Visit note: offshore survey contractor, first of several similar enquiries

They want a tethered underwater research vehicle, flown from a panel on the ship, to film and measure pipelines and platform structure. Divers now do this at a far higher day rate. We would build to order, about ten a year, each for one customer with its own instruments.

What they need:
- Work to 150 m in sea water, and also in brackish and fresh water. With power lost it must float up slowly.
- At most 1.5 m long, 0.65 m wide and 0.7 m high, to suit their deck crate, and 85 kg in air.
- 1 m/s ahead. 0.3 m/s sideways, up and down, and turning on the spot.
- A television picture and a low-light picture. The view must swing 50 degrees to each side, and 50 degrees up and down from level.
- A corrosion reading by touch on pipes and horizontal braces.
- 2 kg of extra instruments, weighed in water.
- Old line and netting hang around the sites, so no wiring or hoses may lie open to them along the sides.

Given: their tether is 18 mm thick, with a strength member, an earth core, a command pair and two video pairs. It delivers 300 V DC and 1.4 kW at the vehicle. They lift by the tether, so its fixing must hold 2.9 kN, and the tether may lead off any way above the vehicle.

Propellers must not run on deck, and must stop if commands are lost. The crew must be able to change shaft seals, propellers and bulbs on board with hand tools.

Works cost should stay near EUR 60,000, with no more than EUR 15,000 of tooling in total.

We have the usual small marine workshop: machining, welding, printing, joinery, painting and electronics assembly. Outside suppliers cover sheet metal, castings, mouldings, laminates, gears, glass and coatings.

## Design

**What has to stay dry**

At 150 m the sea presses with 15 bar. A whole hull that keeps water out would be heavy and would need many large seals. I let the hull flood and keep only small bodies dry: a camera sphere, an electronics can and the lamps. An open frame would be cheapest, but it leaves leads and hoses open to netting. So a thin shell covers an inner frame.

The view settles the sphere. Behind a flat window a camera sees at most about 49 degrees off square in water, because of refraction, and the brief wants its line of sight to reach 50. I choose two acrylic domes, 171 mm in outer radius and 15 mm thick, with a pan and tilt head inside. Stress in the wall is 1.5 × 171 / (2 × 15) = 8.6 MPa. At the rear dome's rim the O-ring groove takes away bearing area: 138 kN on about 9,100 mm² gives 15 MPa. The worst place is the cable plug's hole at its pole, where the wall is about 12 mm and a hole can double the stress: 2 × 1.5 × 171 / (2 × 12) = 21 MPa. The domes are formed from thick cast sheet, milled outside to an even wall, and annealed. Acrylic moves on the aluminium joint ring, so nothing clamps it. The front dome is held by an elastic polyurethane bead. The rear one is drawn onto its O-ring by vacuum and pegged by 72 small screws.

The can is 6061 tube, 150 mm across, 290 mm long, with a 6 mm wall. At the seal seats 4.25 mm remains: 1.5 × 75 / 4.25 = 26 MPa, a small part of the alloy's yield. The converter sits on a 10 mm thick chassis bolted to one cap, which carries its heat to the sea. I estimate 36 K over the water at full power, still to be measured.

**Pushing four ways on 1.4 kW**

For 1 m/s I take 0.25 m² of frontal area and a drag coefficient of 0.8: ½ × 1025 × 0.8 × 0.25 = 103 N. Two 120 mm propellers could share the work, but at equal power thrust goes with the cube root of disc area, and they would give about a quarter less than one of 256 mm. So one large propeller runs in a duct at the stern. Its motor gives 3.5 N m at 700 rpm, or 257 W, and I expect about 150 N from it when held still.

Two cross tunnels, 323 mm apart, give sideways motion together and turning against each other. An upright tunnel gives heave. These three thrusters are identical: 0.8 N m at 2,500 rpm and an expected 75 N each. One set of drawings, spares and drivers serves the cost aim.

A dry motor pod would put 15 bar across its shaft seal, far beyond a plain lip seal. I fill the pods with oil and let a compensator hold them 0.3 bar over the sea. The pods are turned aluminium, and the stainless shafts run in two ball bearings each. Every shaft seal goes in from the nose, so only the propeller and its drive pin have to come off.

The drivers' sum is held under 33 A at 36 V. With about 135 W for lamps and instruments and 96% conversion, the tether supplies some 1.38 kW.

**Frame and skin**

Two upright plates of 6 mm 5052 aluminium, laser-cut, carry the tunnels, can and sphere. Sawn bars join them. Phenolic decks, 20 mm thick, stand out at the seam, take the shell screws and run aft as stern planes that hold the duct.

For the shells, laid-up laminate costs hours for each vehicle, and injection tools would swallow the tooling money. Vacuum-formed ASA needs only simple tools: one serves the upper shell and both side covers, a second the lower shell. It asks for 3 degrees of draft. Tunnels, mouths, propellers and lamp cups are printed solid in resin, so their curved ends need no tools at all.

**Weight low, lift high**

The two half-spheres alone displace 21 litres at the bow. Seven stainless plates, 1.55 kg each, hang just behind and below to counter that lift. Foam fins and tail provide lift high up. The foam crushes above 30 bar, twice the working pressure. I estimate the weight 70 mm under the buoyancy, so 75 × 9.81 × 0.07 = 52 N m rights the vehicle from its side, and roll and pitch need no thruster.

Eight trim discs in the keel, 1.6 N each, come off one by one for brackish water. For a 2 kg instrument, one ballast plate (1.35 kg in water) and four discs come off.

**The head inside the sphere**

Pan and tilt cross at the front dome's centre. Both cameras sit in the drum. The low-light one is 22 mm thick and looks out under the television lens, 34 mm below the tilt axis and clear of the focus motor. A larger one on top of the drum would meet the joint ring from 42 degrees up. Lid, lenses and hood stand ahead of the axis and would ask about 0.7 N m by estimate. A stainless rear lid, 0.44 kg heavier than an aluminium one, brings that down to about 0.4 N m, and makes up for the weight that the small camera saves at the bow. The worm gearmotor's 0.9 N m through 60:24 teeth gives about 2 N m. The same motor pans through 108:24 and gives about 3.6 N m. The worms hold position without brakes. Pan runs on a preloaded crossed-roller bearing, tilt on two small ball bearings. The leads lie in loops that pay out with the motion.

**Hanging on the tether**

A fixed eye would be bent whenever the tether led sideways. Instead a 14 mm stainless bail swings between the fins, a shackle rides on it, and the potted tether cone turns on the shackle's pin. In a straight lift the fore block takes (544 − 438) / 164 = 65% of 2.9 kN, or 0.94 kN on each of its two M6 screws. The shackle breaks at 25 kN.

**Building and opening it**

Frame, tunnels and fins go together first, then the tested can, keel cheeks, floats, upper shell and stern. The sphere, ballast, lower shell, keel and guard follow. The side covers go on last, over the plugs and oil valve. Three screws free each one. The price of the smooth hull is that reaching the boards or the ballast plates means taking out the keel's bolts and dropping the lower shell.

**Against the brief**

- Depth: the can's worst sum is for its flat caps, 1.24 × 1.5 × (72 / 14)² = 49 MPa, doubled at a port; 6061-T6 yields at 275. Acrylic yields near 100 MPa in a short squeeze, but its creep and the notches of the 72 peg holes must be worked out; a pressure test of can, sphere and lamps is still due.
- Size: met, 1,316 mm long, 585 wide and 628 high with the tether fixing laid down.
- Mass: I budgeted 65 kg, and the pieces add up to about 75 kg. That is over my budget but under 85; to be weighed.
- Floating up: about 5 N of lift in sea water by estimate; to be trimmed in a tank.
- Brackish and fresh water: fresh water takes 0.025 × 74 × 9.81 = 18 N of lift. The eight discs return only 13 N, which would leave nothing to float up with, so one ballast plate and three discs come off instead; to be tested.
- Speeds and turning: to be tested, but 1 m/s ahead looks missed. The stern propeller's 170 mm pitch runs 2 m/s at 700 rpm, so at 1 m/s about half of its 150 N is left against 103 N, and the tether's drag comes on top. A faster motor or a coarser pitch must be worked out. The heave thruster sits 110 mm aft of the weight, so at its full 75 N the vehicle nods about 9 degrees.
- View: met for both cameras in each direction alone, 60 degrees each way in pan and tilt. The pan axis leans 13 degrees forward, so at 50 degrees up they reach only about 45 to each side. For 50 there, the pan's stops must open to 65. The joint ring comes into the middle of the low-light picture only past 82 degrees up. On top of the drum, 101 mm above the tilt axis, that camera would lose asin(101 / (171 − 15)) = 40 degrees and meet the ring at 82 − 40 = 42. Guard rods cross both pictures.
- Corrosion reading: met on pipes and braces that pass under the sphere. The point stays 23 mm behind the guard, so it can't touch a flat wall or an upright leg.
- Instruments: 2 kg met by removing ballast. Carried right at the probe's tip, they would put the bow down about 7 degrees.
- Netting: met for leads and hoses along the sides. The leads of speed log and compass are exposed at the stern and the tether's on top, and the open duct and tail can still catch line. Those leads need covers, and duct and tail need line guards; none is drawn yet.
- Supply: 1.38 kW at 300 V, just 20 W under the limit and partly estimated. The draw must be measured, and the drivers' 33 A lowered if it's over.
- Tether: the 18 mm size fits, and it may lead any way above the fins. Screws and shackle hold 2.9 kN straight up: 0.94 kN a screw, where even soft A4 yields at 210 × 20.1 = 4.2 kN. A level pull fore or aft also tips the blocks, and that load is still to be worked out; the bail and the potted cone need a proof load. A level lift is missed: the lifting point lies 86 mm aft of the weight, so the vehicle hangs nose down and can swing at the crew as it leaves the deck. The bail's crown must move over the weight, to 438 − 86 = 352 mm; that is ahead of the fore block at 380, so block and bar must move too, over the fore tunnel, where the tether's leads now run. Their loads, the bail's bending and a new way for those leads must be worked out.
- Propeller safety: drivers are enabled only when wet or below 3 m, and stop when commands cease; to be tested. Fresh from the sea the vehicle is still wet on deck, so the ship's 300 V supply has a switch with a padlock. The crew lock it off before they lift the vehicle out, and unlock it only when the vehicle is back in the water.
- Service on board: met for the propellers. They come off through the mouths and the duct, the heave one only after the bail, which stands over it, is unscrewed. Seals are to be tested: the drive pins must first be pressed out, with 57 mm of room beside a tunnel's shaft. Bulbs are to be tested: they come out from the front. The lamp's bezel sits almost flush, where a spanner finds no grip, so two holes in its face take a two-pin key.
- Cost: not costed, nor is the tooling; both need suppliers' prices before release. Shared form tools, printed ducting, laser-cut plates and three like thrusters serve it.

The model that follows doesn't yet have the moved bail, a stern drive for 1 m/s, the wider pan stops, or the lead covers and line guards. I won't release a vehicle to you without them.

design.py (build123d, millimetres) builds the pieces and their assembly, and ends with product, the parts list, where each made piece names the folder of its shop programs. Its other words: bodies: what moves as one, the first standing still; joins: how the copies of a body hold; joints: a tree, each at 0 in the pose drawn; couples: gears, screws, belts and cables; cables: drawn only; order: each copy with the way it comes from, and how far; show: about six seconds of the product at work; yearly: how many are made in a year; spec: the ratings, loads, sizes and flows of such a product; drives: what moves each axis; tools: tool points with their payload. Part 1 of 4:

FILE: design.py
"""Atlesh: a tethered underwater inspection vehicle. x to port, y aft, z up; the camera sphere stands over the origin."""
import functools
import math
from typing import NamedTuple

from build123d import *


# ------------------------------------------------------------------ helpers
X, Y, Z = Vector(1, 0, 0), Vector(0, 1, 0), Vector(0, 0, 1)
BASE, TOP = (Align.CENTER, Align.CENTER, Align.MIN), (Align.CENTER, Align.CENTER, Align.MAX)
SIDES = (1, -1)  # port, starboard
PITCH = {2: 0.4, 3: 0.5, 4: 0.7, 5: 0.8, 6: 1.0, 8: 1.25, 10: 1.5, 12: 1.75, 14: 2.0}  # ISO 261 coarse
CLEAR = {2: 2.4, 3: 3.4, 4: 4.5, 5: 5.5, 6: 6.6, 8: 9, 12: 13}  # ISO 273 medium, but fine for M12
SINK = 2.24  # ISO 10642 head over thread diameter
FINE = 1.5  # pitch of glands, bezels and the tether cone
WASHER_T = 1.6  # ISO 7089 M6 and M8
PRESS, RING_FIT = 0.02, 0.01  # interference of pins, and of the inner rings on the propeller shafts
BOND = 0.02  # play of a seat that retaining compound fills
STRETCH = 1.02  # of O-rings in their grooves
BUTTON_D, BUTTON_T, BUTTON_STUD = 16, 10, 6  # each housing that plastic insulates from the frame has its own zinc button, on a bare seat


def sin(angle):
    return math.sin(math.radians(angle))


def cos(angle):
    return math.cos(math.radians(angle))


def tan(angle):
    return math.tan(math.radians(angle))


def seat(at, z, x=None):
    return Location(Plane(origin=at, z_dir=z, x_dir=x))


def point(frame, *xyz):
    return (frame * Pos(*xyz)).position


def way(frame, *xyz):
    return point(frame, *xyz) - frame.position


def around(r, angles):
    return [(r * cos(a), r * sin(a)) for a in angles]


def corners(x, y):
    return [(x, y), (-x, y), (-x, -y), (x, -y)]


class Holes(NamedTuple):
    """Holes of one size. spots: each mouth and the way in. kind: through, blind, flat, ream, tap or blind tap."""
    spots: list
    d: float
    depth: float
    kind: str = "through"
    sink: float = 0
    pitch: float = 0

    @property
    def lead(self):
        return self.pitch or PITCH[self.d]

    @property
    def core(self):
        return round((self.d - self.lead) * 10 + 0.01) / 10 if self.d != 8 else 6.8


def row(points, along):
    return [(Vector(p), Vector(along)) for p in points]


def down(points, z):
    return row([(*p, z) for p in points], -Z)


def up(points, z):
    return row([(*p, z) for p in points], Z)


def radial(r, z, angles):
    return [(Vector(r * cos(a), r * sin(a), z), Vector(-cos(a), -sin(a), 0)) for a in angles]


def drill(*tables):
    """Cuts holes into the part that is being built. Threads are plain, at the major diameter."""
    for h in tables:
        with Locations(*[Plane(origin=at, z_dir=along) for at, along in h.spots]):
            Cylinder(h.d / 2, h.depth, align=BASE, mode=Mode.SUBTRACT)
            if h.kind in ("blind", "blind tap"):
                r, end = (h.core / 2, h.depth + 2 * h.lead) if h.kind == "blind tap" else (h.d / 2, h.depth)
                Cylinder(r, end, align=BASE, mode=Mode.SUBTRACT)
                with Locations((0, 0, end)):
                    Cone(r, 0, r / tan(59), align=BASE, mode=Mode.SUBTRACT)
            if h.sink:
                Cone(h.sink / 2, 0, h.sink / 2, align=BASE, mode=Mode.SUBTRACT)


def outline(points, plane=Plane.XY):
    """A sketch through (x, y) or (x, y, corner radius)."""
    with BuildSketch() as sketch:
        with BuildLine():
            Polyline([p[:2] for p in points], close=True)
        make_face()
        for p in points:
            if len(p) > 2:
                fillet(sketch.vertices().sort_by_distance((*p[:2], 0))[0], p[2])
    face = sketch.face()
    return plane * (face if face.normal_at().Z > 0 else -face)


def turned(profile):
    """Adds a body of revolution through (radius, z)."""
    revolve(outline(profile, Plane.XZ), Axis.Z)


def heads(frame, holes, lift=0):
    """Where the screws of these holes stand, their heads `lift` before the mouths."""
    return [frame * seat(at - along * lift, -along) for at, along in holes.spots]


# ------------------------------------------------------------------ hull
SEAM_Z = 295
BOW_Y, STERN_Y = 230, 540  # centres of the two round ends
HULL_R, HULL_H, SHOULDER_R = 267, 177, 145
BROW, CHIN = 95, 35  # how far the bow falls back toward the top and toward the keel
WALL, DRAFT = 3, 3
DECK_T, DECK_R = 20, 285
FLANGE_R, FLANGE_H, EDGE_R, ROOT_R, SKIRT_FOOT = 292, DECK_T / 2 + WALL, 7, 5, 0.5
SCREW_LINE_R = 279
UPPER = Pos(0, 0, SEAM_Z)
LOWER = Pos(0, 0, SEAM_Z) * Rot(0, 180, 0)
FIN_X, FIN_T = 109, 54
FIN_IN, FIN_OUT = FIN_X - FIN_T / 2, FIN_X + FIN_T / 2

# ------------------------------------------------------------------ frame
PLATE_X, PLATE_T = 87, 6
PLATE_OUT = PLATE_X + PLATE_T
SLAB_T = 32  # keel cheeks
SLAB_OUT = PLATE_OUT + SLAB_T
BAR_W, BAR_H, BAR_PITCH = 30, 20, 16
BRIDGE_Z = SEAM_Z + HULL_H - WALL - BAR_H / 2
BRIDGES = [(380, BRIDGE_Z), (544, BRIDGE_Z)]
SHELF, STERN_BAR = (110, 228), (725, 245)
KEEL_BAR, SOLE_T, SOLE_SCREW_X = 22, 3, (60, 20, -20, -60)
KEEL_BARS = [(228, SOLE_T + KEEL_BAR / 2), (580, SOLE_T + KEEL_BAR / 2)]
DECK_SCREWS = [(y, SEAM_Z) for y in (147, 173, 445, 475, 705, 762)]
FIN_BOLTS = [(300, 455), (430, 418), (494, 418)]
CHEEK_BOLTS = [(175, 152), (400, 146), (620, 146), (422, SOLE_T + KEEL_BAR / 2)]
BLOCK_BOLTS = [(151, 63), (204, 63)]
ANODE, FILL = (625, 80), (376, 400)
LAMP_WAY, CABLE_WAY, WAY_D = (176, 250), (372, 345), 28

# ------------------------------------------------------------------ tunnels and duct
TUNNEL_D, TUNNEL_WALL, TUNNEL_Z = 124, 3, 374
TUNNEL_OUT = TUNNEL_D / 2 + TUNNEL_WALL
FORE_Y, AFT_Y = 275, 598
HEAVE_Y = 462  # near the middle of the plan area, where the drag of a climb or a dive acts
MOUTH_FLANGE, MOUTH_BOLT = 6, 54
FORE_FLARE = 16  # the fore openings are this much longer than high
KEY_W, KEY_H = 8, 3
TUNNEL_L = 2 * PLATE_OUT - 0.6
POD_IN_TUNNEL = -15
HEAVE_ARM, HEAVE_ARM_T, HEAVE_SOCKET, HEAVE_BOLT = 60, 14, 8, 20
HEAVE_ARM_Z = PLATE_OUT - HEAVE_SOCKET + HEAVE_ARM_T / 2
DUCT_R, DUCT_T, DUCT_Y, DUCT_L = 135, 3, 850, 225
STERN_POD_Y = 867
PLANE_TIP, TIE_Y, DUCT_SCREW_Y = (253, 1030), 1017, (895, 935)
LOG, LOG_BOLTS = (203, 975), [(0, 25), (0, -25)]
TUNNELS = [seat((0, FORE_Y, TUNNEL_Z), X, Z), seat((0, AFT_Y, TUNNEL_Z), X, Y), Pos(0, HEAVE_Y, SEAM_Z) * Rot(0, 0, -45)]
HEAVE_MOUTHS = [Pos(0, HEAVE_Y, SEAM_Z), Pos(0, HEAVE_Y, SEAM_Z) * Rot(0, 180, 0)]
DUCT = seat((0, DUCT_Y, SEAM_Z), Y, X)

# ------------------------------------------------------------------ sphere
LEAN = 13  # the sphere's axis points down by this
HEAD = Pos(0, -16.5, 426.5) * Rot(LEAN, 0, 0)  # centre of the front dome, where pan and tilt cross
DOME_R, DOME_T, DOME_SKIRT = 171, 15, 14
BAND_R, RING_WEB, RING_BORE_R, FRONT_LIP, REAR_LIP = 174, 12, DOME_R - DOME_T, 4, 8
RING_Y = DOME_SKIRT + RING_WEB / 2
RING = HEAD * Pos(0, RING_Y, 0) * Rot(90, 0, 0)  # z forward, y up
DOME_BEAD, SLIP_TAPE = 2, 0.1  # the front dome's polyurethane bead inside the ring's lip, and the PTFE tape under its rim
DOMES = [HEAD * Pos(0, -SLIP_TAPE, 0) * Rot(90, 0, 0), HEAD * Pos(0, 2 * RING_Y, 0) * Rot(-90, 0, 0)]
DOME_SCREW_COUNT = 72
DOME_SCREW_ANGLES = [360 * (k + 0.5) / DOME_SCREW_COUNT for k in range(DOME_SCREW_COUNT)]
CRADLE_R, CRADLE_T, CRADLE_ANGLE, CRADLE_BOLT_Z = 210, 20, 15, (-167, -185)
POLE_FLAT, POLE_D, CARRIER_D, CARRIER_T, POLE_BOSS = 166, 50, 90, 3, 16.7

# ------------------------------------------------------------------ can
CAN_Y, CAN_Z, CAN_R, CAN_T, CAN_L, CAP_GROOVE_R = 290, 207, 75, 6, 290, 68
CORD_GROOVE_W, CORD_GROOVE_D = 4.7, 2.75  # ISO 3601 housing for a 3.5 cord
CAN_SEAT_R = CAP_GROOVE_R + CORD_GROOVE_D
CAN_RELIEF_R, CAN_RELIEF_L, CAN_LEAD_IN = 71.6, 9.5, 3  # the O-rings pass the screw holes untouched, and are squeezed beyond them
CAP_FLANGE, CAP_SPIGOT, CAP_RECESS_R, CAP_FLOOR = 6, 28, 60, 8
CAP_SCREW_Z, CAP_SCREW_ANGLES, CAP_GROOVES = 6, (45, 135, 225, 315), (13.5, 20.5)
PORTS = [(-42, 19), (-14, 19), (14, 19), (42, 19), (-26, 44), (0, 44), (26, 44), (0, -46)]
RACK = Pos(0, CAN_Y, CAN_Z)
CAN = seat((0, CAN_Y, CAN_Z), X, Y)
CAN_CAPS = [seat((-CAN_L / 2, CAN_Y, CAN_Z), X, Y), seat((CAN_L / 2, CAN_Y, CAN_Z), -X, Y)]  # power cap, signal cap; z inward
SADDLE_T, SADDLE_HALF, SADDLE_BOLTS, SADDLE_CLAMP_Y, SADDLE_SPLIT, SADDLE_EAR = 20, 96, [(-80, 45), (80, 45)], 88, 0.5, 16


# ================================================================== shells
def stadium(h, r, bow):
    with BuildSketch() as sketch:
        with Locations((0, (bow + STERN_Y) / 2)):
            SlotCenterToCenter(STERN_Y - bow, 2 * r, rotation=90)
    return Plane.XY.offset(h) * sketch.face()


def waterlines(inset, droop):
    """Height, half width and bow centre of the hull's level sections, `inset` under the skin."""
    lines = []
    for k in range(13):
        t = DRAFT + (90 - DRAFT) * k / 12
        slope = math.degrees(math.atan2(SHOULDER_R * cos(t), (SHOULDER_R + droop) * sin(t)))
        flatter = inset * (1 - sin(t + slope)) / sin(slope) if 0 < k < 12 else 0
        lines.append((HULL_H - SHOULDER_R + (SHOULDER_R - inset) * sin(t), HULL_R - SHOULDER_R + (SHOULDER_R - inset) * cos(t),
                      BOW_Y + droop * (cos(DRAFT) - cos(t)) + flatter))
    return lines


@functools.cache
def hull(inset, foot, droop):
    """Half of the hull as a solid, from the skirt's foot up: its skin, or the room `inset` under it."""
    lines = waterlines(inset, droop)
    h, r, _ = lines[0]
    flange = FLANGE_H - inset
    half = [(0, foot), (FLANGE_R - inset + (flange - foot) * tan(DRAFT), foot), (FLANGE_R - inset, flange, EDGE_R - inset),
            (r + (h - flange) * tan(DRAFT), flange, ROOT_R + inset), (r, h), (0, h)]
    with BuildPart() as part:
        loft([stadium(*line) for line in lines])
        for s, y in zip(SIDES, (STERN_Y, BOW_Y)):
            section = outline([(s * p[0], *p[1:]) for p in half], Plane.XZ.offset(-y))
            revolve(section, Axis((0, y, 0), Z), 180)
            extrude(section, STERN_Y - BOW_Y, dir=-s * Y)
    return part.part


def on_flange(bow, straight, stern):
    """Places on the screw line, on both sides: angles from ahead, y along the side, angles from astern."""
    r = SCREW_LINE_R
    port = [(r * sin(a), BOW_Y - r * cos(a)) for a in bow] + [(r, y) for y in straight] + [(r * sin(a), STERN_Y + r * cos(a)) for a in stern]
    return [(s * x, y) for s in SIDES for x, y in port]


FOOT_ANGLE, FOOT_PITCH = 42.6, 2.9  # the guard's feet on the flange
UPPER_SCREWS, COVER_SCREWS = on_flange([], [], [20]), on_flange([50], [425], [50])
FOOT_SCREWS = on_flange([FOOT_ANGLE - FOOT_PITCH, FOOT_ANGLE + FOOT_PITCH], [], [])
LOWER_SCREWS = on_flange([34, 75], [380], [80, 28])
UPPER_SHELL_HOLES = [Holes(down(UPPER_SCREWS, FLANGE_H), CLEAR[5], WALL + 1),
                     Holes(down([(x, y) for y, _ in BRIDGES for x in (18, -18)], HULL_H), CLEAR[6], WALL + 1)]
LOWER_SHELL_HOLES = [Holes(down(LOWER_SCREWS, FLANGE_H), CLEAR[5], WALL + 1)]
SLOT_R, FIN_SLOT_END, WELL_END, KEEL_SLOT = 9, 664, 275, (133, 735)
SLOT_IN, SLOT_OUT = FIN_IN - 1, FIN_OUT + 1
FIN_SLOTS = [(s * x, y, *r) for s in SIDES for x, y, *r in [(SLOT_OUT + 2 * SLOT_R, -90), (SLOT_OUT + 2 * SLOT_R, FIN_SLOT_END, SLOT_R), (SLOT_IN, FIN_SLOT_END, SLOT_R), (SLOT_IN, WELL_END, SLOT_R)][::s]]
BOW_SWEEP, SHELL_GAP = 30, 1
BOW_CUT = [(43, -12), (206, 180)]  # the flat cut that clears the sphere
BOW_SEAM = [(138, -12), (138, 60), (162, 128)]  # between cheek and cover
CHEEK_TOP = 118
SKIRT_CUT_R, SKIRT_CUT_W, SKIRT_CUT_ANGLE = DECK_R + 0.5, 20, 7
LAMP_X, LAMP_OVAL, LAMP_OVAL_Z = 144, (82, 108), 217
KEEL_CABLE_HOLE = (54, 400, 24)


def side_view(s, sweep):
    """A plane that looks in through the side s, swung toward the bow by `sweep`; its x runs aft on the port side."""
    return Plane(origin=(0, 0, 0), z_dir=(s * cos(sweep), -sin(sweep), 0), x_dir=(sin(sweep), s * cos(sweep), 0))


def skirt_cut():
    r = SKIRT_CUT_R + SKIRT_CUT_W / 2
    with BuildSketch() as sketch:
        SlotArc(Edge.make_circle(r, Plane((0, STERN_Y, 0)), SKIRT_CUT_ANGLE, 180 - SKIRT_CUT_ANGLE), SKIRT_CUT_W)
    return sketch.face()


def shell_blank(droop):
    with BuildPart() as part:
        add(hull(0, SKIRT_FOOT, droop))
        add(hull(WALL, -1, droop), mode=Mode.SUBTRACT)
        extrude(skirt_cut(), FLANGE_H + 2, dir=Z, mode=Mode.SUBTRACT)  # the stern planes come out here
        with Locations((0, HEAVE_Y, HULL_H)):
            Cylinder(TUNNEL_D / 2, 20, mode=Mode.SUBTRACT)
    return part.part


def make_upper_shell():
    """The strip between the fins, with the stern; the two covers lie against it."""
    with BuildPart() as part:
        add(shell_blank(BROW))
        Box(2 * (SLOT_OUT - SHELL_GAP), 4 * STERN_Y, 4 * HULL_H, mode=Mode.INTERSECT)
        extrude(outline(FIN_SLOTS), HULL_H + 5, mode=Mode.SUBTRACT)
        drill(*UPPER_SHELL_HOLES)
    return part.part


def flank_holes(s, screws):
    return Holes(down([p for p in screws if p[0] * s > 0], FLANGE_H), CLEAR[5], WALL + 1)


def ahead_of(s, line):
    """What lies ahead of a line across the bow, as a sketch to cut with."""
    return outline([(s * u, h) for u, h in [*line, (-80, line[-1][1]), (-80, line[0][1])]], side_view(s, BOW_SWEEP).offset(10))


def opening(flare, grow=0):
    with BuildSketch() as sketch:
        if flare:
            SlotCenterToCenter(flare, TUNNEL_D + 2 * grow)
        else:
            Circle(TUNNEL_D / 2 + grow)
    return sketch.face()


def side_openings(s):
    return [side_view(s, 0) * Pos(s * y, TUNNEL_Z - SEAM_Z) * opening(flare) for y, flare in ((FORE_Y, FORE_FLARE), (AFT_Y, 0))]


def flank(s):
    with BuildPart() as part:
        add(shell_blank(BROW))
        split(bisect_by=Plane((s * SLOT_OUT, 0, 0), z_dir=s * X))
    return part.part


def cover(s):
    """Three screws free it; under it lie the can's plugs, its test port and the oil valve."""
    with BuildPart() as part:
        add(flank(s))
        extrude(ahead_of(s, BOW_SEAM + BOW_CUT[1:]), 250, mode=Mode.SUBTRACT)
        for face in side_openings(s):
            extrude(face, FLANGE_R + 10, mode=Mode.SUBTRACT)
        drill(flank_holes(s, COVER_SCREWS))
    return part.part


def bow_cheek(s):
    """Stays under the guard's foot when the cover comes off."""
    with BuildPart() as part:
        add(flank(s))
        extrude(ahead_of(s, [(u - SHELL_GAP, h) for u, h in BOW_SEAM]), 250, mode=Mode.INTERSECT)
        extrude(ahead_of(s, BOW_CUT), 250, mode=Mode.SUBTRACT)
        split(bisect_by=Plane.XY.offset(CHEEK_TOP), keep=Keep.BOTTOM)
        drill(flank_holes(s, FOOT_SCREWS))
    return part.part


def make_port_cover():
    return cover(1)


def make_starboard_cover():
    return cover(-1)


def make_port_bow_cheek():
    return bow_cheek(1)


def make_starboard_bow_cheek():
    return bow_cheek(-1)


KEEL_SLOTS = [[(s * x, y, SLOT_R) for x, y in ((PLATE_X - 1, KEEL_SLOT[0]), (SLAB_OUT + 1, KEEL_SLOT[0]), (SLAB_OUT + 1, KEEL_SLOT[1]), (PLATE_X - 1, KEEL_SLOT[1]))] for s in SIDES]
CHIN_R, CHIN_Z = 177, SEAM_Z - 428  # the notch under the sphere


def make_lower_shell():
    with BuildPart() as part:
        add(shell_blank(CHIN))
        for slot in KEEL_SLOTS:
            extrude(outline(slot), HULL_H + 5, mode=Mode.SUBTRACT)
        with BuildSketch(Plane.XZ.offset(-110)):
            with Locations(*[(s * LAMP_X, SEAM_Z - LAMP_OVAL_Z) for s in SIDES]):
                SlotOverall(LAMP_OVAL[1], LAMP_OVAL[0], rotation=90)
            with Locations((0, CHIN_Z)):
                Circle(CHIN_R)
        extrude(amount=200, mode=Mode.SUBTRACT)
        with Locations((-KEEL_CABLE_HOLE[0], KEEL_CABLE_HOLE[1], HULL_H)):
            Cylinder(KEEL_CABLE_HOLE[2] / 2, 20, mode=Mode.SUBTRACT)
        drill(*LOWER_SHELL_HOLES)
    return part.part


# ================================================================== deck and stern planes
DECK_BOW_X, DECK_STERN_X, DECK_RIM_R, DECK_CORNER = 132, 42, 250, 12
DECK_BAYS = [(-60, 135), (185, 430), (492, 655)]
FLOAT_BOLTS, QUARTER_FLOAT_BOLT = [(185, 675), (140, 722)], (135, 690)


def deck_holes(s):
    mine = lambda points: [p for p in points if p[0] * s > 0]
    return [Holes(down(mine(UPPER_SCREWS + COVER_SCREWS + FOOT_SCREWS + LOWER_SCREWS), DECK_T / 2), 5, DECK_T, "tap"),
            Holes(down([(s * x, y) for x, y in (*FLOAT_BOLTS, QUARTER_FLOAT_BOLT)], DECK_T / 2), 6, DECK_T, "tap"),
            Holes(row([(s * PLATE_OUT, y, 0) for y, _ in DECK_SCREWS], s * X), 6, 26, "blind tap"),
            Holes(row([(s * DUCT_R, y, 0) for y in DUCT_SCREW_Y], s * X), 6, 24, "blind tap"),
            Holes(row([(s * DUCT_R, TIE_Y, 0)], s * X) + row([(s * PLANE_TIP[0], TIE_Y, 0)], -s * X), CLEAR[6], (PLANE_TIP[0] - DUCT_R) / 2 + 1),
            Holes(down([(s * LOG[0], LOG[1] + dy) for _, dy in LOG_BOLTS], DECK_T / 2), 4, DECK_T, "tap")]


def deck(s):
    """One half of the plate between the two flanges; its after end is the stern plane."""
    with BuildPart() as part:
        with BuildSketch(Plane.XY.offset(-DECK_T / 2)) as plan:
            add(stadium(0, DECK_R, BOW_Y))
            add(outline([(s * x, y, *r) for x, y, *r in [(DUCT_R, STERN_Y), (DECK_R, STERN_Y), (PLANE_TIP[0], PLANE_TIP[1] - 30), (*PLANE_TIP, 5), (DUCT_R, PLANE_TIP[1])]]))
            fillet(plan.vertices().sort_by_distance((s * DUCT_R, STERN_Y + 250, 0))[0], DECK_CORNER)
            inboard = [(DECK_BOW_X, -80), (DECK_BOW_X, 40), (PLATE_OUT, 40), (PLATE_OUT, 790, DECK_CORNER), (DECK_STERN_X, 790), (DECK_STERN_X, 850), (-300, 850), (-300, -80)]
            add(outline([(s * x, y, *r) for x, y, *r in inboard]), mode=Mode.SUBTRACT)
            for front, back in DECK_BAYS:
                add(deck_bay(s, front, back), mode=Mode.SUBTRACT)
            if s > 0:
                with Locations(LOG):
                    Circle(19.5, mode=Mode.SUBTRACT)
        extrude(amount=DECK_T)
        drill(*deck_holes(s))
    return part.part


def deck_bay(s, front, back):
    with BuildSketch() as sketch:
        add(stadium(0, DECK_RIM_R, BOW_Y))
        add(outline([(s * 60, front), (s * 300, front), (s * 300, back), (s * 60, back)]), mode=Mode.INTERSECT)
        fillet([v for v in sketch.vertices() if abs(v.X) > PLATE_OUT and min(abs(v.Y - front), abs(v.Y - back)) < 1e-6], DECK_CORNER)
    return sketch.face()


def make_port_deck():
    return deck(1)


def make_starboard_deck():
    return deck(-1)


# ================================================================== side plates, cross bars, fins, keel
def on_side(x):
    """Flat pieces that stand fore and aft are drawn in (y, z); this puts their underside at x."""
    return seat((x, 0, 0), X, Y)


def bolts(points, x):
    """Screws that point inboard on both sides, their heads at x."""
    return [seat((s * x, y, z), s * X) for s in SIDES for y, z in points]


def bolts_out(points, x):
    return [seat((s * x, y, z), -s * X) for s in SIDES for y, z in points]


def pairs(bars):
    return [(y + dy, z) for y, z in bars for dy in (-BAR_PITCH / 2, BAR_PITCH / 2)]


CRADLE_BOLTS = [tuple(point(HEAD, 0, RING_Y, z))[1:] for z in CRADLE_BOLT_Z]
MOUTH_BOLTS = [(y + dy, TUNNEL_Z + dz) for y in (FORE_Y, AFT_Y) for dy, dz in corners(MOUTH_BOLT, MOUTH_BOLT)]
HEAVE_BOLTS = [(HEAVE_Y + dy, SEAM_Z + dz) for dy, dz in corners(HEAVE_BOLT, HEAVE_ARM_Z)]
SADDLE_SCREWS = [(CAN_Y + y, CAN_Z + z) for y, z in SADDLE_BOLTS]
OIL = (600, 232)  # the compensator's axis
OIL_SCREWS = [(OIL[0] + dy, OIL[1]) for dy in (-44, 44)]
SPHERE_BACK = tuple(DOMES[1].position)[1:]
PLATE_OUTLINE = [(31, 241, 10), (24, 278, 3), (150, 278), (150, 440), (184, 467, 5), (640, 467, 20), (712, 438, 20), (762, 370, 20), (776, 310, 20), (776, 280, 20), (762, 220, 20), (712, 152, 20),
                 (672, 110, 20), (618, SOLE_T + 1, 8), (216, SOLE_T + 1, 5), (216, 128, 10), (140, 140, 20), (70, 190, 20)]
PLATE_WINDOWS = [[(390, 214, 8), (426, 214, 8), (426, 278, 8), (390, 278, 8)],
                 [(405, 312, 10), (519, 312, 10), (519, 372, 10), (405, 372, 10)], [(446, 220, 10), (540, 220, 10), (540, 278, 10), (446, 278, 10)],
                 [(255, 38, 10), (400, 38, 10), (400, 108, 10), (255, 108, 10)], [(440, 38, 10), (585, 38, 10), (585, 108, 10), (440, 108, 10)],
                 [(680, 312, 10), (755, 312, 10), (742, 368, 10), (700, 424, 10), (680, 424, 8)], [(440, 128, 10), (585, 128, 10), (585, 186, 10), (440, 186, 10)]]
PLATE_CUT_HOLES = [Holes(down(pairs(BRIDGES + [SHELF]) + KEEL_BARS + DECK_SCREWS + CRADLE_BOLTS, PLATE_T), CLEAR[6], PLATE_T)]


def plate_holes(s):
    face = down if s > 0 else up
    outside = PLATE_T * (s > 0)
    return [Holes(face(FIN_BOLTS + CHEEK_BOLTS + SADDLE_SCREWS + [ANODE] + OIL_SCREWS * (s > 0), outside), 6, PLATE_T, "tap"),
            Holes(face(MOUTH_BOLTS, outside), 5, PLATE_T, "tap"),
            Holes(face(HEAVE_BOLTS, outside), CLEAR[5], PLATE_T, sink=5 * SINK), Holes(face(pairs([STERN_BAR]), outside), CLEAR[6], PLATE_T, sink=6 * SINK),
            *[Holes(face([FILL], outside), 10, PLATE_T, "tap", pitch=1)] * (s > 0)]


def side_plate(s):
    """Joins fin to keel, and carries tunnels, can and sphere."""
    with BuildPart() as part:
        with BuildSketch():
            add(outline(PLATE_OUTLINE))
            with Locations(SPHERE_BACK):
                Circle(159, mode=Mode.SUBTRACT)
            for window in PLATE_WINDOWS:
                add(outline(window), mode=Mode.SUBTRACT)
            with Locations(LAMP_WAY, CABLE_WAY):
                Circle(WAY_D / 2, mode=Mode.SUBTRACT)
            with Locations((CAN_Y, CAN_Z)):
                Circle(CAN_R + 1, mode=Mode.SUBTRACT)
            with Locations((FORE_Y, TUNNEL_Z), (AFT_Y, TUNNEL_Z)):
                Circle(TUNNEL_OUT + 0.3, mode=Mode.SUBTRACT)
            with Locations(Pos(FORE_Y, TUNNEL_Z + TUNNEL_OUT) * Rot(0, 0, 90), Pos(AFT_Y + TUNNEL_OUT, TUNNEL_Z)):
                Rectangle(2 * KEY_H + 1, KEY_W + 0.6, mode=Mode.SUBTRACT)
        extrude(amount=PLATE_T)
        drill(*PLATE_CUT_HOLES, *plate_holes(s))
    return part.part


def make_port_plate():
    return side_plate(1)


def make_starboard_plate():
    return side_plate(-1)


BAR_END_HOLES = Holes([(Vector(s * PLATE_X, dy, 0), -s * X) for s in SIDES for dy in (-BAR_PITCH / 2, BAR_PITCH / 2)], 6, 19, "blind tap")
CROSS_BAR_HOLES = [BAR_END_HOLES, Holes(down([(18, 0), (-18, 0)], BAR_H / 2), 6, BAR_H, "tap")]
KEEL_BAR_HOLES = [Holes([(Vector(s * PLATE_X, 0, 0), -s * X) for s in SIDES], 6, 15, "blind tap"), Holes(up([(x, 0) for x in SOLE_SCREW_X], -KEEL_BAR / 2), 4, 15, "blind tap"),
                  Holes(down([(0, 0)], KEEL_BAR / 2), 8, KEEL_BAR, "tap")]


def make_cross_bar():
    with BuildPart() as part:
        Box(2 * PLATE_X, BAR_W, BAR_H)
        drill(*CROSS_BAR_HOLES)
    return part.part


def make_keel_bar():
    with BuildPart() as part:
        Box(2 * PLATE_X, KEEL_BAR, KEEL_BAR)
        drill(*KEEL_BAR_HOLES)
    return part.part


FIN_TOP, FIN_CROWN_R, FIN_TAPER = 557, 22, 62  # over the last 62 mm the flanks close in on the crown
FIN_FLANK_R = ((FIN_TAPER - FIN_CROWN_R) ** 2 + (FIN_T / 2) ** 2 - FIN_CROWN_R ** 2) / (FIN_T - 2 * FIN_CROWN_R)
FIN_FLANK_ANGLE = math.degrees(math.asin((FIN_TAPER - FIN_CROWN_R) / (FIN_FLANK_R - FIN_CROWN_R)))
FIN_CORNER_Y, FIN_CORNER_R, FIN_RAKE, FIN_BACK_L = 531, 66, 47, 200
FIN_HOLLOW_R, FIN_NOSE_Y, FIN_NOSE_R = DOME_R + 1.5, 68, 109  # the nose is hollowed for the sphere, and its thin edge is blunted
FIN_FOOT, FIN_TAB_FOOT, FIN_END, FIN_NOTCH, FIN_LEDGE = 444, 402, 650, (42, 466), 470  # notches clear the bridges' screws; the ledge lies over plate and bridges
CHEEK_EDGE_R = 4
CHEEK_OUTLINE = [(138, 165, 10), (138, 63, 12), (215, SOLE_T, 12), (638, SOLE_T, 25), (692, 81, 60), (730, 162, 10), (598, 162, 10), (575, 123, 25), (445, 123, 25), (422, 162, 10), (378, 162, 10), (345, 123, 25), (235, 123, 25), (204, 165, 10)]
CHEEK_HOLES = [Holes(down(CHEEK_BOLTS + BLOCK_BOLTS + KEEL_BARS, SLAB_T), CLEAR[6], SLAB_T)]

# The guard: a hoop round the joint ring, a level rail round the bow, and two ribs from the rail over the hoop into the fins
ROD_D, HOOP_R, HOOP_Y, HOOP_PAST, RAIL_Z, RAIL_FRONT, RIB_X, FOOT_T = 8, 199, 14, 5, 361, -196, FIN_X, 3
HOOP = HEAD * Pos(0, HOOP_Y, 0) * Rot(90, 0, 0)  # z forward, y up
RIB_CENTRE, RIB_END_ANGLE = Vector(RIB_X, 3, 424), 41
RIB_CROSSING = point(HOOP, RIB_X, math.sqrt(HOOP_R ** 2 - RIB_X ** 2), 0)
RIB_R = (RIB_CROSSING - RIB_CENTRE).length
RIB_END = RIB_CENTRE + Vector(0, sin(RIB_END_ANGLE), cos(RIB_END_ANGLE)) * RIB_R
RIB_WAY = Vector(0, cos(RIB_END_ANGLE), -sin(RIB_END_ANGLE))
RIB_STRAIGHT = 24
RIB_SOCKET = RIB_END - RIB_WAY * 14


def fin_holes(s):
    return [Holes(row([(y, z, s * FIN_T / 2) for y, z in FIN_BOLTS], -s * Z), CLEAR[6], FIN_OUT - PLATE_OUT),
            Holes(row([(RIB_SOCKET.Y, RIB_SOCKET.Z, 0)], (RIB_WAY.Y, RIB_WAY.Z, 0)), ROD_D + 1, RIB_STRAIGHT + 16, "blind")]


def fin_ridge(inset=0):
    """The crown's line from ahead of the nose to under the back's foot, or one that lies `inset` within it."""
    with BuildLine() as ridge:
        top = Line((FIN_NOSE_Y - 20, FIN_TOP - inset), (FIN_CORNER_Y, FIN_TOP - inset))
        corner = JernArc(top @ 1, top % 1, FIN_CORNER_R - inset, -FIN_RAKE)
        PolarLine(corner @ 1, FIN_BACK_L, -FIN_RAKE)
    return ridge.wire()


def under(ridge):
    with BuildSketch() as sketch:
        with BuildLine():
            add(ridge)
            Polyline(ridge @ 1, ((ridge @ 0).X, (ridge @ 1).Y), ridge @ 0)
        make_face()
    return sketch.face()


def fin_trim():
    (w, top), ((fore, _), (aft, _)), r = FIN_NOTCH, BRIDGES, 7
    foot = [(fore - w / 2, FIN_FOOT, r), (fore - w / 2, top, r), (fore + w / 2, top, r), (fore + w / 2, FIN_TAB_FOOT, r),
            (aft - w / 2, FIN_TAB_FOOT, r), (aft - w / 2, top, r), (aft + w / 2, top, r), (aft + w / 2, FIN_FOOT, r)]
    with BuildSketch() as sketch:
        add(outline([(FIN_NOSE_Y, FIN_TOP + 10), (FIN_NOSE_Y, FIN_FOOT), *foot, (FIN_END, FIN_FOOT), (FIN_END, FIN_TOP + 10)]))
        with Locations(SPHERE_BACK):
            Circle(FIN_NOSE_R, mode=Mode.SUBTRACT)
    return sketch.face()


def fin(s):
    """A float with a round crown, which runs out of the sphere and down a raked back into the hull."""
    core = fin_ridge(FIN_TAPER)
    with BuildPart() as part:
        with BuildSketch(Plane(core @ 0, x_dir=-Z, z_dir=X)):
            with BuildLine():
                Line((-FIN_T / 2, 0), (FIN_T / 2, 0))
                for side in SIDES:
                    arc = JernArc((side * FIN_T / 2, 0), (0, 1), FIN_FLANK_R, side * FIN_FLANK_ANGLE)
                JernArc(arc @ 1, arc % 1, FIN_CROWN_R, 2 * FIN_FLANK_ANGLE - 180)
            make_face()
        sweep(path=core)
        extrude(under(core), FIN_T / 2, both=True)
        extrude(fin_trim(), FIN_T, both=True, mode=Mode.INTERSECT)
        with Locations((*SPHERE_BACK, -s * FIN_X)):
            Sphere(FIN_HOLLOW_R, mode=Mode.SUBTRACT)
        with Locations((0, FIN_LEDGE, s * (PLATE_OUT - FIN_X - FIN_T / 2))):
            Box(2 * FIN_SLOT_END, FIN_LEDGE, FIN_T, align=(Align.CENTER, Align.MAX, Align.CENTER), mode=Mode.SUBTRACT)
        drill(*fin_holes(s))
    return part.part


def make_port_fin():
    return fin(1)


def make_starboard_fin():
    return fin(-1)


CHAFE_T, CHAFE_L, CHAFE_ARC, CHAFE_R = 1, 44, 150, FIN_CROWN_R + BOND


def make_chafe_plate():
    """Bonded over each fin's crown where the tether's shackle falls on it."""
    with BuildPart() as part:
        with BuildSketch(Plane.XZ):
            with Locations((CHAFE_R, 0)):
                Rectangle(CHAFE_T, CHAFE_L, align=Align.MIN)
        revolve(revolution_arc=CHAFE_ARC)
    return part.part


def make_keel_cheek():
    with BuildPart() as part:
        extrude(outline(CHEEK_OUTLINE), SLAB_T)
        fillet(part.edges().filter_by(Axis.Z, reverse=True), CHEEK_EDGE_R)
        drill(*CHEEK_HOLES)
    return part.part


SOLE_FRONT, SOLE_BACK, SOLE_LIP, SOLE_LIP_ANGLE, SOLE_BEND_R = 215, 622, 34, 38, 5
SOLE_WINDOW, SOLE_WINDOW_R = (150, 270, 420), 40  # width, length and middle
SOLE_HOLES = [Holes(up([(x, y) for y, _ in KEEL_BARS for x in SOLE_SCREW_X], 0), CLEAR[4], SOLE_T, sink=4 * SINK)]


def make_sole():
    with BuildPart() as part:
        with BuildSketch(Plane.YZ):
            with Locations((SOLE_FRONT, 0)):
                Rectangle(SOLE_BACK - SOLE_FRONT, SOLE_T, align=Align.MIN)
        extrude(amount=SLAB_OUT, both=True)
        revolve(part.faces().sort_by(Axis.Y)[0], Axis((0, SOLE_FRONT, SOLE_T + SOLE_BEND_R), -X), SOLE_LIP_ANGLE)
        lip = Vector(0, -cos(SOLE_LIP_ANGLE), sin(SOLE_LIP_ANGLE))
        extrude([f for f in part.faces().filter_by(GeomType.PLANE) if f.normal_at().dot(lip) > 0.999], SOLE_LIP)
        with BuildSketch():
            with Locations((0, SOLE_WINDOW[2])):
                RectangleRounded(*SOLE_WINDOW[:2], SOLE_WINDOW_R)
        extrude(amount=SOLE_T, mode=Mode.SUBTRACT)
        drill(*SOLE_HOLES)
    return part.part


BALLAST, BALLAST_COUNT, BALLAST_AHEAD, BALLAST_TURNED = (164, 120, 10), 7, 16, 2  # the lowest plates lie end for end, to clear the chin
BALLAST_HOLES = [Holes(down([(18, BALLAST_AHEAD), (-18, BALLAST_AHEAD)], BALLAST[2]), 8, BALLAST[2])]
TRIM_D, TRIM_T, TRIM_COUNTS, TRIM_STUD = 56, 10, (6, 2), 90


def make_ballast_plate():
    with BuildPart() as part:
        with BuildSketch():
            RectangleRounded(*BALLAST[:2], 15)
        extrude(amount=BALLAST[2])
        drill(*BALLAST_HOLES)
    return part.part


def make_trim_weight():
    return tube(TRIM_D, CLEAR[8], TRIM_T)


# All foam is cross-linked subsea PVC of 200 kg a cubic metre, which crushes at over 30 bar, and is sealed with epoxy paint.
# In sea water of 1025 kg a cubic metre the vehicle floats level with some 5 N of lift, its weight 70 mm under its buoyancy
FLOAT_T, FLOAT_FRONT, FLOAT_R, QUARTER_FLOAT_FRONT = 60, 530, 254, 666
FLOAT_HOLES, QUARTER_FLOAT_HOLES = ([Holes(down(spots, FLOAT_T), 8, FLOAT_T)] for spots in (FLOAT_BOLTS, [QUARTER_FLOAT_BOLT]))
STERN_FLOAT_T, STERN_FLOAT_GROOVE = PLATE_X - 0.2, (18, 9)
STERN_FLOAT_OUTLINE = [(y, SEAM_Z + s * h, 10) for s in SIDES for y, h in [(670, 150), (715, 150), (765, 100), (782, 45)][::s]]


def side_float(front, holes):
    with BuildPart() as part:
        with BuildSketch():
            add(stadium(0, FLOAT_R, BOW_Y))
            with Locations((PLATE_OUT + 1, front)):
                Rectangle(200, 400, align=Align.MIN, mode=Mode.INTERSECT)
        extrude(amount=FLOAT_T)
        drill(*holes)
    return part.part


def make_upper_float():
    return side_float(FLOAT_FRONT, FLOAT_HOLES)


def make_quarter_float():
    return side_float(QUARTER_FLOAT_FRONT, QUARTER_FLOAT_HOLES)


def stern_float_slot():
    with BuildSketch() as sketch:
        with Locations(STERN_BAR):
            SlotOverall(BAR_W + BAR_H + 0.4, BAR_H + 0.2)
    return sketch.face()


def make_stern_float():
    """Sits on the after cross bar. One groove clears the deck screws; the other, with its twin, passes the stern thruster's cable and hose."""
    with BuildPart() as part:
        with BuildSketch():
            add(outline(STERN_FLOAT_OUTLINE))
            add(stern_float_slot(), mode=Mode.SUBTRACT)
        extrude(amount=STERN_FLOAT_T)
        with Locations((STERN_BAR[0], SEAM_Z, 0), (STERN_BAR[0], SEAM_Z, STERN_FLOAT_T)):
            Box(130, STERN_FLOAT_GROOVE[0], 2 * STERN_FLOAT_GROOVE[1], mode=Mode.SUBTRACT)
    return part.part


# ================================================================== thrusters
class Thruster(NamedTuple):
    pod_d: float
    stator_d: float
    stack: float
    rotor_d: float
    shaft_d: float
    collar_d: float
    bearing: tuple  # outside, width, inner ring
    seal_d: float
    spigot: float
    screw: int
    port: tuple  # radius and angle of the cable gland
    nut: int
    pin: tuple
    hub: tuple
    prop_d: float
    prop_pitch: float

    @property
    def stack_z(self):
        return self.spigot + 4 + WINDING

    @property
    def bearing_z(self):
        return self.stack_z + self.stack + WINDING + 1

    @property
    def seal_z(self):
        return self.bearing_z + self.bearing[1] + SEAL_WEB

    @property
    def nose_z(self):
        return self.seal_z + SEAL_W + 1

    @property
    def hub_z(self):
        return self.nose_z + 2

    @property
    def nut_z(self):
        return self.hub_z + self.hub[1]

    @property
    def screw_z(self):
        return self.screw + 1

    @property
    def relief_z(self):
        return self.screw_z + CLEAR[self.screw] / 2 + 0.75

    @property
    def groove_z(self):
        return self.spigot - 7

    def on_cap(self, turn):
        """A place on the cap, so many degrees on from the gland."""
        return around(self.port[0], [self.port[1] + turn])


WINDING, SEAL_W, POD_CAP_T, POD_GROOVE_W, POD_GROOVE_D, STRUT_ANGLES = 5, 7, 10, 2.65, 1.5, (90, 210, 330)
SEAL_WEB = 1.5  # the seal goes in from the nose against this web, and is changed with only the propeller off
POD_RELIEF, POD_LEAD_IN, POD_SCREW_ANGLES = 0.6, 2, (120, 300)  # the O-ring passes the screw holes untouched
BLEED_TURN, BUTTON_TURN = 120, 240
SHIM_T = 0.5  # the cap's bearing slides in an H7 seat, on a shim that is chosen to leave 0.05 of end play
SMALL = Thruster(56, 48, 40, 27, 10, 12, (26, 8, 15.1), 22, 18, 4, (17.5, 270), 8, (3, 18), (30, 22), 120, 70)
LARGE = Thruster(90, 80, 50, 50, 15, 18, (32, 9, 20.4), 28, 22, 6, (26, 180), 12, (4, 26), (56, 30), 256, 170)
SMALL_PODS = [tunnel * Pos(0, 0, POD_IN_TUNNEL) for tunnel in TUNNELS]
LARGE_PODS = [DUCT * Pos(0, 0, STERN_POD_Y - DUCT_Y)]


def pod_profile(t):
    r, bore, shoulder, housing = t.pod_d / 2, t.stator_d / 2 + 0.02, t.stack_z + t.stack, (t.bearing[0] + BOND) / 2
    seal, web, relief = t.seal_d / 2, t.seal_z - SEAL_WEB, bore + POD_RELIEF
    return [(relief + 0.5, 0), (r - 0.5, 0), (r, 0.5), (r, t.bearing_z + 1), (t.hub[0] / 2, t.nose_z), (seal + 0.4, t.nose_z), (seal, t.nose_z - 1), (seal, t.seal_z),
            (seal - 1.5, t.seal_z), (seal - 1.5, web), (housing, web), (housing, t.bearing_z + 0.5), (housing + 0.5, t.bearing_z), (bore - 2, t.bearing_z),
            (bore - 2, shoulder), (bore, shoulder), (bore, t.relief_z + POD_LEAD_IN), (relief, t.relief_z), (relief, 1)]


def pod_holes(t):
    wall = (t.pod_d - t.stator_d) / 2 + 1
    return [Holes(radial(t.pod_d / 2, t.screw_z, STRUT_ANGLES), CLEAR[t.screw], wall), Holes(radial(t.pod_d / 2, t.screw_z, POD_SCREW_ANGLES), CLEAR[3], wall, sink=3 * SINK)]


def pod(t):
    with BuildPart() as part:
        turned(pod_profile(t))
        drill(*pod_holes(t))
    return part.part


def pod_cap_profile(t):
    r, fit, g, housing, floor = t.pod_d / 2, t.stator_d / 2 - 0.02, t.groove_z, t.bearing[0] / 2, t.spigot - t.bearing[1] - SHIM_T
    return [(0, -POD_CAP_T), (r - 1, -POD_CAP_T), (r, 1 - POD_CAP_T), (r, 0), (fit + POD_RELIEF, 0), (fit + POD_RELIEF, t.relief_z - 0.2), (fit, t.relief_z + 0.4),
            (fit, g), (fit - POD_GROOVE_D, g), (fit - POD_GROOVE_D, g + POD_GROOVE_W), (fit, g + POD_GROOVE_W),
            (fit, t.spigot - 1), (fit - 0.5, t.spigot), (housing + 0.5, t.spigot), (housing, t.spigot - 0.5), (housing, floor), (housing - 3, floor), (housing - 3, floor - 2), (0, floor - 2)]


def button_seat(spots):
    return Holes(spots, 4, BUTTON_STUD + 1.2, "blind tap")


def pod_cap_holes(t):
    land, port, bleed = t.stator_d / 2 + POD_RELIEF, up(t.on_cap(0), -POD_CAP_T), up(t.on_cap(BLEED_TURN), -POD_CAP_T)
    return [Holes(radial(land, t.screw_z, STRUT_ANGLES), t.screw, 2 * t.screw + 1, "blind tap"), Holes(radial(land, t.screw_z, POD_SCREW_ANGLES), 3, 7.5, "blind tap"),
            Holes(port, 12, 10.5, "blind tap", pitch=FINE), Holes(port, 6, POD_CAP_T + t.spigot),
            Holes(up([(0, 0)], -POD_CAP_T), 5, 8, "blind tap"), Holes(up([(0, 0)], -POD_CAP_T), 4.2, POD_CAP_T + t.spigot - t.bearing[1] - 1),
            Holes(bleed, 4, 8, "blind tap"), Holes(bleed, 3.3, POD_CAP_T + t.spigot), button_seat(up(t.on_cap(BUTTON_TURN), -POD_CAP_T))]


def pod_cap(t):
    with BuildPart() as part:
        turned(pod_cap_profile(t))
        drill(*pod_cap_holes(t))
    return part.part


def shaft_profile(t):
    r, c, end, start = (t.shaft_d + RING_FIT) / 2, t.collar_d / 2, t.nut_z + WASHER_T + t.nut + 5, t.spigot - t.bearing[1]
    root, relief = t.nut / 2 - 0.7 * PITCH[t.nut], t.nut_z + 2
    return [(0, start), (r - 0.5, start), (r, start + 0.5), (r, t.spigot), (c - 0.3, t.spigot), (c, t.spigot + 0.3), (c, t.bearing_z - 0.3), (c - 0.3, t.bearing_z), (r, t.bearing_z),
            (r, t.nut_z - 2), (r - 0.4, t.nut_z - 1), (root, t.nut_z - 1), (root, relief), (t.nut / 2, relief), (t.nut / 2, end - 1), (t.nut / 2 - 1, end), (0, end)]


def shaft_holes(t):
    return [Holes(radial(t.shaft_d / 2 + 0.5, t.hub_z + t.pin[0] / 2 + 1, [0]), t.pin[0] - PRESS, t.shaft_d + 1, "ream")]


def shaft(t):
    with BuildPart() as part:
        turned(shaft_profile(t))
        drill(*shaft_holes(t))
    return part.part


def propeller(t):
    """Four blades that work alike both ways; a slot in the hub takes the drive pin."""
    hub_r, hub_l, tip = t.hub[0] / 2, t.hub[1], t.prop_d / 2
    sections = []
    for r, chord, thick in ((0.75 * hub_r, 0.9 * hub_l, 0.055), ((hub_r + tip) / 2, 0.56 * tip, 0.035), (tip + 1, 0.62 * tip, 0.02)):
        twist = math.degrees(math.atan(t.prop_pitch / (2 * math.pi * r)))
        sections.append(outline([(-chord / 2, -0.6), (-chord / 5, -thick * t.prop_d / 2), (chord / 5, -thick * t.prop_d / 2), (chord / 2, -0.6), (chord / 2, 0.6), (chord / 5, thick * t.prop_d / 2),
                                 (-chord / 5, thick * t.prop_d / 2), (-chord / 2, 0.6)], Plane((r, 0, hub_l / 2), x_dir=(0, cos(twist), sin(twist)), z_dir=X)))
    with BuildPart() as blade:
        loft(sections)
        Cylinder(tip, 4 * hub_l, mode=Mode.INTERSECT)
    with BuildPart() as part:
        turned([(0, 0), (hub_r, 0), (hub_r, hub_l - 2), (hub_r - 2, hub_l), (0, hub_l)])
        with PolarLocations(0, 4, 45):
            add(blade.part)
        Cylinder(t.shaft_d / 2 + 0.15, hub_l, align=BASE, mode=Mode.SUBTRACT)
        Box(t.pin[1] + 1, t.pin[0] + 0.3, t.pin[0] + 1, align=BASE, mode=Mode.SUBTRACT)
    return part.part


def make_tunnel_pod():
    return pod(SMALL)


def make_stern_pod():
    return pod(LARGE)


def make_tunnel_pod_cap():
    return pod_cap(SMALL)


def make_stern_pod_cap():
    return pod_cap(LARGE)


def make_tunnel_shaft():
    return shaft(SMALL)


def make_stern_shaft():
    return shaft(LARGE)


def make_tunnel_propeller():
    return propeller(SMALL)


def make_stern_propeller():
    return propeller(LARGE)


VANE, VANE_SCREW_R = (12, 34), 47
TUNNEL_SLOT = (-72, 26, 18)  # passes the motor's plug beside the hose
TUNNEL_HOLES = [Holes(radial(TUNNEL_OUT, POD_IN_TUNNEL + SMALL.screw_z, STRUT_ANGLES), 8, TUNNEL_OUT - VANE_SCREW_R, "flat"),
                Holes(radial(VANE_SCREW_R, POD_IN_TUNNEL + SMALL.screw_z, STRUT_ANGLES), CLEAR[4], VANE_SCREW_R - SMALL.pod_d / 2 + 1)]

def make_tunnel():
    """Three vanes hold the pod; a rib keys the tube in the frame."""
    with BuildPart() as part:
        for angle in STRUT_ANGLES:
            w, l = VANE[0] / 2, VANE[1] / 2
            across = Plane((0, 0, POD_IN_TUNNEL + SMALL.screw_z), x_dir=Z, z_dir=(cos(angle), sin(angle), 0))
            extrude(outline([(-l, -1), (-l / 3, -w), (l / 3, -w), (l, -1), (l, 1), (l / 3, w), (-l / 3, w), (-l, 1)], across), TUNNEL_D / 2 + 1)
        Cylinder(SMALL.pod_d / 2 + 0.15, TUNNEL_L, mode=Mode.SUBTRACT)
        with BuildSketch():
            Circle(TUNNEL_OUT)
            with Locations((TUNNEL_OUT, 0)):
                Rectangle(2 * KEY_H, KEY_W)
            Circle(TUNNEL_D / 2, mode=Mode.SUBTRACT)
        extrude(amount=TUNNEL_L / 2, both=True)
        with BuildSketch(Plane.XZ.offset(TUNNEL_D / 2 - 2)):
            with Locations((0, TUNNEL_SLOT[0])):
                SlotOverall(*TUNNEL_SLOT[1:], rotation=90)
        extrude(amount=8, mode=Mode.SUBTRACT)
        drill(*TUNNEL_HOLES)
    return part.part


def mouth(s, y, flare):
    """Leads straight from the side plate to the opening in the cover; z runs outboard from the plate, y is up."""
    place, length = mouth_place(s, y), HULL_R - PLATE_OUT
    with BuildPart() as part:
        for grow, mode in ((TUNNEL_WALL, Mode.ADD), (0, Mode.SUBTRACT)):
            if flare:
                loft([opening(1, grow), Pos(0, 0, length) * opening(flare, grow)], ruled=True, mode=mode)
            else:
                extrude(opening(0, grow), length, mode=mode)
        add(place.inverse() * UPPER * hull(WALL + 0.6, -1, BROW), mode=Mode.INTERSECT)
        with BuildSketch():
            RectangleRounded(2 * TUNNEL_OUT + 2, 2 * TUNNEL_OUT + 2, 10)
            Circle(TUNNEL_D / 2, mode=Mode.SUBTRACT)
            with Locations(*corners(MOUTH_BOLT, MOUTH_BOLT)):
                Circle(CLEAR[5] / 2, mode=Mode.SUBTRACT)
        extrude(amount=MOUTH_FLANGE)
    return part.part


def mouth_place(s, y):
    return seat((s * PLATE_OUT, y, TUNNEL_Z), s * X, s * Y)


def make_port_fore_mouth():
    return mouth(1, FORE_Y, FORE_FLARE)


def make_starboard_fore_mouth():
    return mouth(-1, FORE_Y, FORE_FLARE)


def make_port_aft_mouth():
    return mouth(1, AFT_Y, 0)


def make_starboard_aft_mouth():
    return mouth(-1, AFT_Y, 0)


INSERT_L = 10
HEAVE_MOUTH_HOLES = [Holes([(Vector(s * (PLATE_X - 0.2), dy, HEAVE_ARM_Z), -s * X) for s in SIDES for dy in (HEAVE_BOLT, -HEAVE_BOLT)], 6.2, INSERT_L + 3, "flat")]


def make_heave_mouth():
    start = PLATE_OUT - HEAVE_SOCKET
    with BuildPart() as part:
        with BuildSketch(Plane.XY.offset(start)):
            Circle(TUNNEL_OUT + 4)
            RectangleRounded(2 * PLATE_X - 0.4, HEAVE_ARM, 3)
        extrude(amount=HEAVE_ARM_T)
        with Locations((0, 0, start)):
            Cylinder(TUNNEL_OUT, HULL_H - WALL - 0.6 - start, align=BASE)
            Cylinder(TUNNEL_D / 2, HULL_H, align=BASE, mode=Mode.SUBTRACT)
            Cylinder(TUNNEL_OUT + 0.3, HEAVE_SOCKET, align=BASE, mode=Mode.SUBTRACT)
            with PolarLocations(TUNNEL_OUT + 2, 2, -45, -180):
                Box(10, KEY_W + 0.6, HEAVE_SOCKET, align=BASE, mode=Mode.SUBTRACT)
        drill(*HEAVE_MOUTH_HOLES)
    return part.part


TAIL_BOLT_Y = (940, 1045)
STRUT_D, STRUT_STUD, DUCT_IN = 14, 15, DUCT_R - DUCT_T
STRUT_L = DUCT_IN - 0.2 - LARGE.pod_d / 2
STRUT_PROFILE = [(0, -STRUT_STUD), (2.3, -STRUT_STUD), (3, 0.7 - STRUT_STUD), (3, -2.5), (2.3, -2.5), (2.3, 0), (STRUT_D / 2, 0), (STRUT_D / 2, STRUT_L - 0.5), (STRUT_D / 2 - 0.5, STRUT_L), (0, STRUT_L)]
STRUT_HOLES = [Holes(down([(0, 0)], STRUT_L), 6, 12, "blind tap"), Holes(radial(STRUT_D / 2, 20, [0]), 4, STRUT_D)]  # a tommy bar tightens it
DUCT_STRUT_HOLES = Holes(radial(DUCT_R, STERN_POD_Y + LARGE.screw_z - DUCT_Y, STRUT_ANGLES), CLEAR[6], DUCT_T + 1)
DUCT_HOLES = [DUCT_STRUT_HOLES, Holes([spot for y in (*DUCT_SCREW_Y, TIE_Y) for spot in radial(DUCT_R, y - DUCT_Y, (0, 180))] + [spot for y in TAIL_BOLT_Y for spot in radial(DUCT_R, y - DUCT_Y, [270])], CLEAR[6], DUCT_T + 1)]


def make_strut():
    with BuildPart() as part:
        turned(STRUT_PROFILE)
        drill(*STRUT_HOLES)
    return part.part


def make_duct():
    with BuildPart() as part:
        Cylinder(DUCT_R, DUCT_L, align=BASE)
        Cylinder(DUCT_IN, DUCT_L, align=BASE, mode=Mode.SUBTRACT)
        drill(*DUCT_HOLES)
    return part.part


# ================================================================== tail
WING_Y, WING_Z, WING_SPAN, WING_TIP, WING_TAPER = 944, 533, 406, 32, 0.13  # the plane is this much thicker at its root
TAIL = Pos(0, WING_Y, WING_Z)
# The pylon's outline and the plane's section, point for point from the nose over the top; the one flows into the other
PYLON_LINE = [(-132, 0), (-116, 28), (-76, 45), (-14, 53), (56, 54), (114, 53), (154, 43), (168, 17), (172, -19), (169, -64), (150, -104), (96, -122), (24, -124), (-34, -105), (-76, -63), (-114, -30)]
WING_LINE = [(-76, 0), (-67, 22), (-46, 32), (-22, 34), (2, 34), (26, 33), (49, 29), (69, 18), (76, -2), (67, -21), (46, -30), (23, -33), (0, -34), (-23, -34), (-46, -32), (-67, -22)]
PYLON_T, ROOT_POWER, TIP_CHORD, TIP_ANGLES = 58, 5, 0.45, range(0, 90, 12)
TAIL_STATIONS = (0, 7, 13, 18, 22, 25, 28, 31, 34, 38, 43, 50, 60, 73, 90, 112, 136, 154, 164)
TAIL_JOINT, PYLON_LAND, PYLON_FOOT, PYLON_SADDLE_R, CREST_Z = 482, 1, SEAM_Z + DUCT_R, DUCT_R + 0.1, 588  # the joint lies under the plane's root
SLEEVE_D, SLEEVE_WALL, SLEEVE_TOP, NUT_WELL_D, BEACON_Y, BEACON_D, BEACON_FOOT = 12, 2, 576, 20, 902, 26, 548
CAGE_R, CAGE_WIRE, CAGE_TOP, CAGE_FOOT = 21, 2.5, 620, 566
TAIL_BOLTS, BEACON = [(0, y - WING_Y) for y in TAIL_BOLT_Y], (0, BEACON_Y - WING_Y)
WING_WELLS = [Holes(down(TAIL_BOLTS, CREST_Z - WING_Z), NUT_WELL_D, CREST_Z - SLEEVE_TOP, "flat"), Holes(down([BEACON], CREST_Z - WING_Z), BEACON_D + 0.25, CREST_Z - BEACON_FOOT, "flat")]
WING_HOLES = [Holes(up(TAIL_BOLTS, TAIL_JOINT - WING_Z), SLEEVE_D + 0.2, SLEEVE_TOP - TAIL_JOINT + 1),
              Holes(down([(x, BEACON[1] + y) for x, y in around(CAGE_R, (45, 135, 225, 315))], CREST_Z - WING_Z), CAGE_WIRE + 0.2, CREST_Z - CAGE_FOOT + 1, "blind")]
PYLON_HOLES = [Holes(down(TAIL_BOLTS, TAIL_JOINT - WING_Z), SLEEVE_D + 0.2, TAIL_JOINT - PYLON_FOOT + 1)]


def tail_section(x, full):
    """full: what the rounding of the tip leaves of the plane's thickness."""
    share = 1 / (1 + abs(2 * x / PYLON_T) ** ROOT_POWER)
    chord, thick = TIP_CHORD + (1 - TIP_CHORD) * full, full * (1 + WING_TAPER * (1 - abs(x) / (WING_SPAN / 2 - WING_TIP)))
    points = [Vector(x, *pylon) * share + Vector(x, y * chord, z * thick) * (1 - share) for pylon, (y, z) in zip(PYLON_LINE, WING_LINE)]
    return Face(Wire([Edge.make_spline(points, periodic=True, parameters=list(range(len(points) + 1)))]))


@functools.cache
def tail():
    """Plane, crest and pylon as one body. The loft runs through the whole pylon, so that its port half meets the mirror image smoothly."""
    through_pylon = [(-x, 1) for x in TAIL_STATIONS[8:0:-1]] + [(x, 1) for x in TAIL_STATIONS]
    round_tip = [(WING_SPAN / 2 - WING_TIP * (sin(TIP_ANGLES[-1]) - sin(a)), cos(a)) for a in TIP_ANGLES]
    with BuildPart() as part:
        loft([tail_section(x, full) for x, full in through_pylon + round_tip])
        split(bisect_by=Plane.YZ)
        mirror(about=Plane.YZ)
    return part.part


def make_tail_plane():
    with BuildPart() as part:
        add(tail())
        split(bisect_by=Plane.XY.offset(TAIL_JOINT - WING_Z))
        drill(*WING_WELLS, *WING_HOLES)
    return part.part


def pylon_body():
    return split(tail(), Plane.XY.offset(TAIL_JOINT - PYLON_LAND - WING_Z), Keep.BOTTOM)


def pylon_top():
    return pylon_body().faces().filter_by(Plane.XY)[0]


def make_tail_pylon():
    """Its round foot is hollowed to sit on the duct; a square land spares its top a feather edge, and glue fills the step."""
    with BuildPart() as part:
        add(pylon_body())
        extrude(pylon_top(), PYLON_LAND, dir=Z)
        with Locations(Plane((0, 0, SEAM_Z - WING_Z), z_dir=Y, x_dir=X)):
            Cylinder(PYLON_SADDLE_R, 2 * DUCT_L, mode=Mode.SUBTRACT)
        drill(*PYLON_HOLES)
    return part.part


def tube(d, bore, length):
    with BuildPart() as part:
        Cylinder(d / 2, length, align=BASE)
        Cylinder(bore / 2, length, align=BASE, mode=Mode.SUBTRACT)
    return part.part


def make_tail_sleeve():
    """Takes the bolt's squeeze off the foam."""
    return tube(SLEEVE_D, SLEEVE_D - 2 * SLEEVE_WALL, SLEEVE_TOP - PYLON_FOOT)
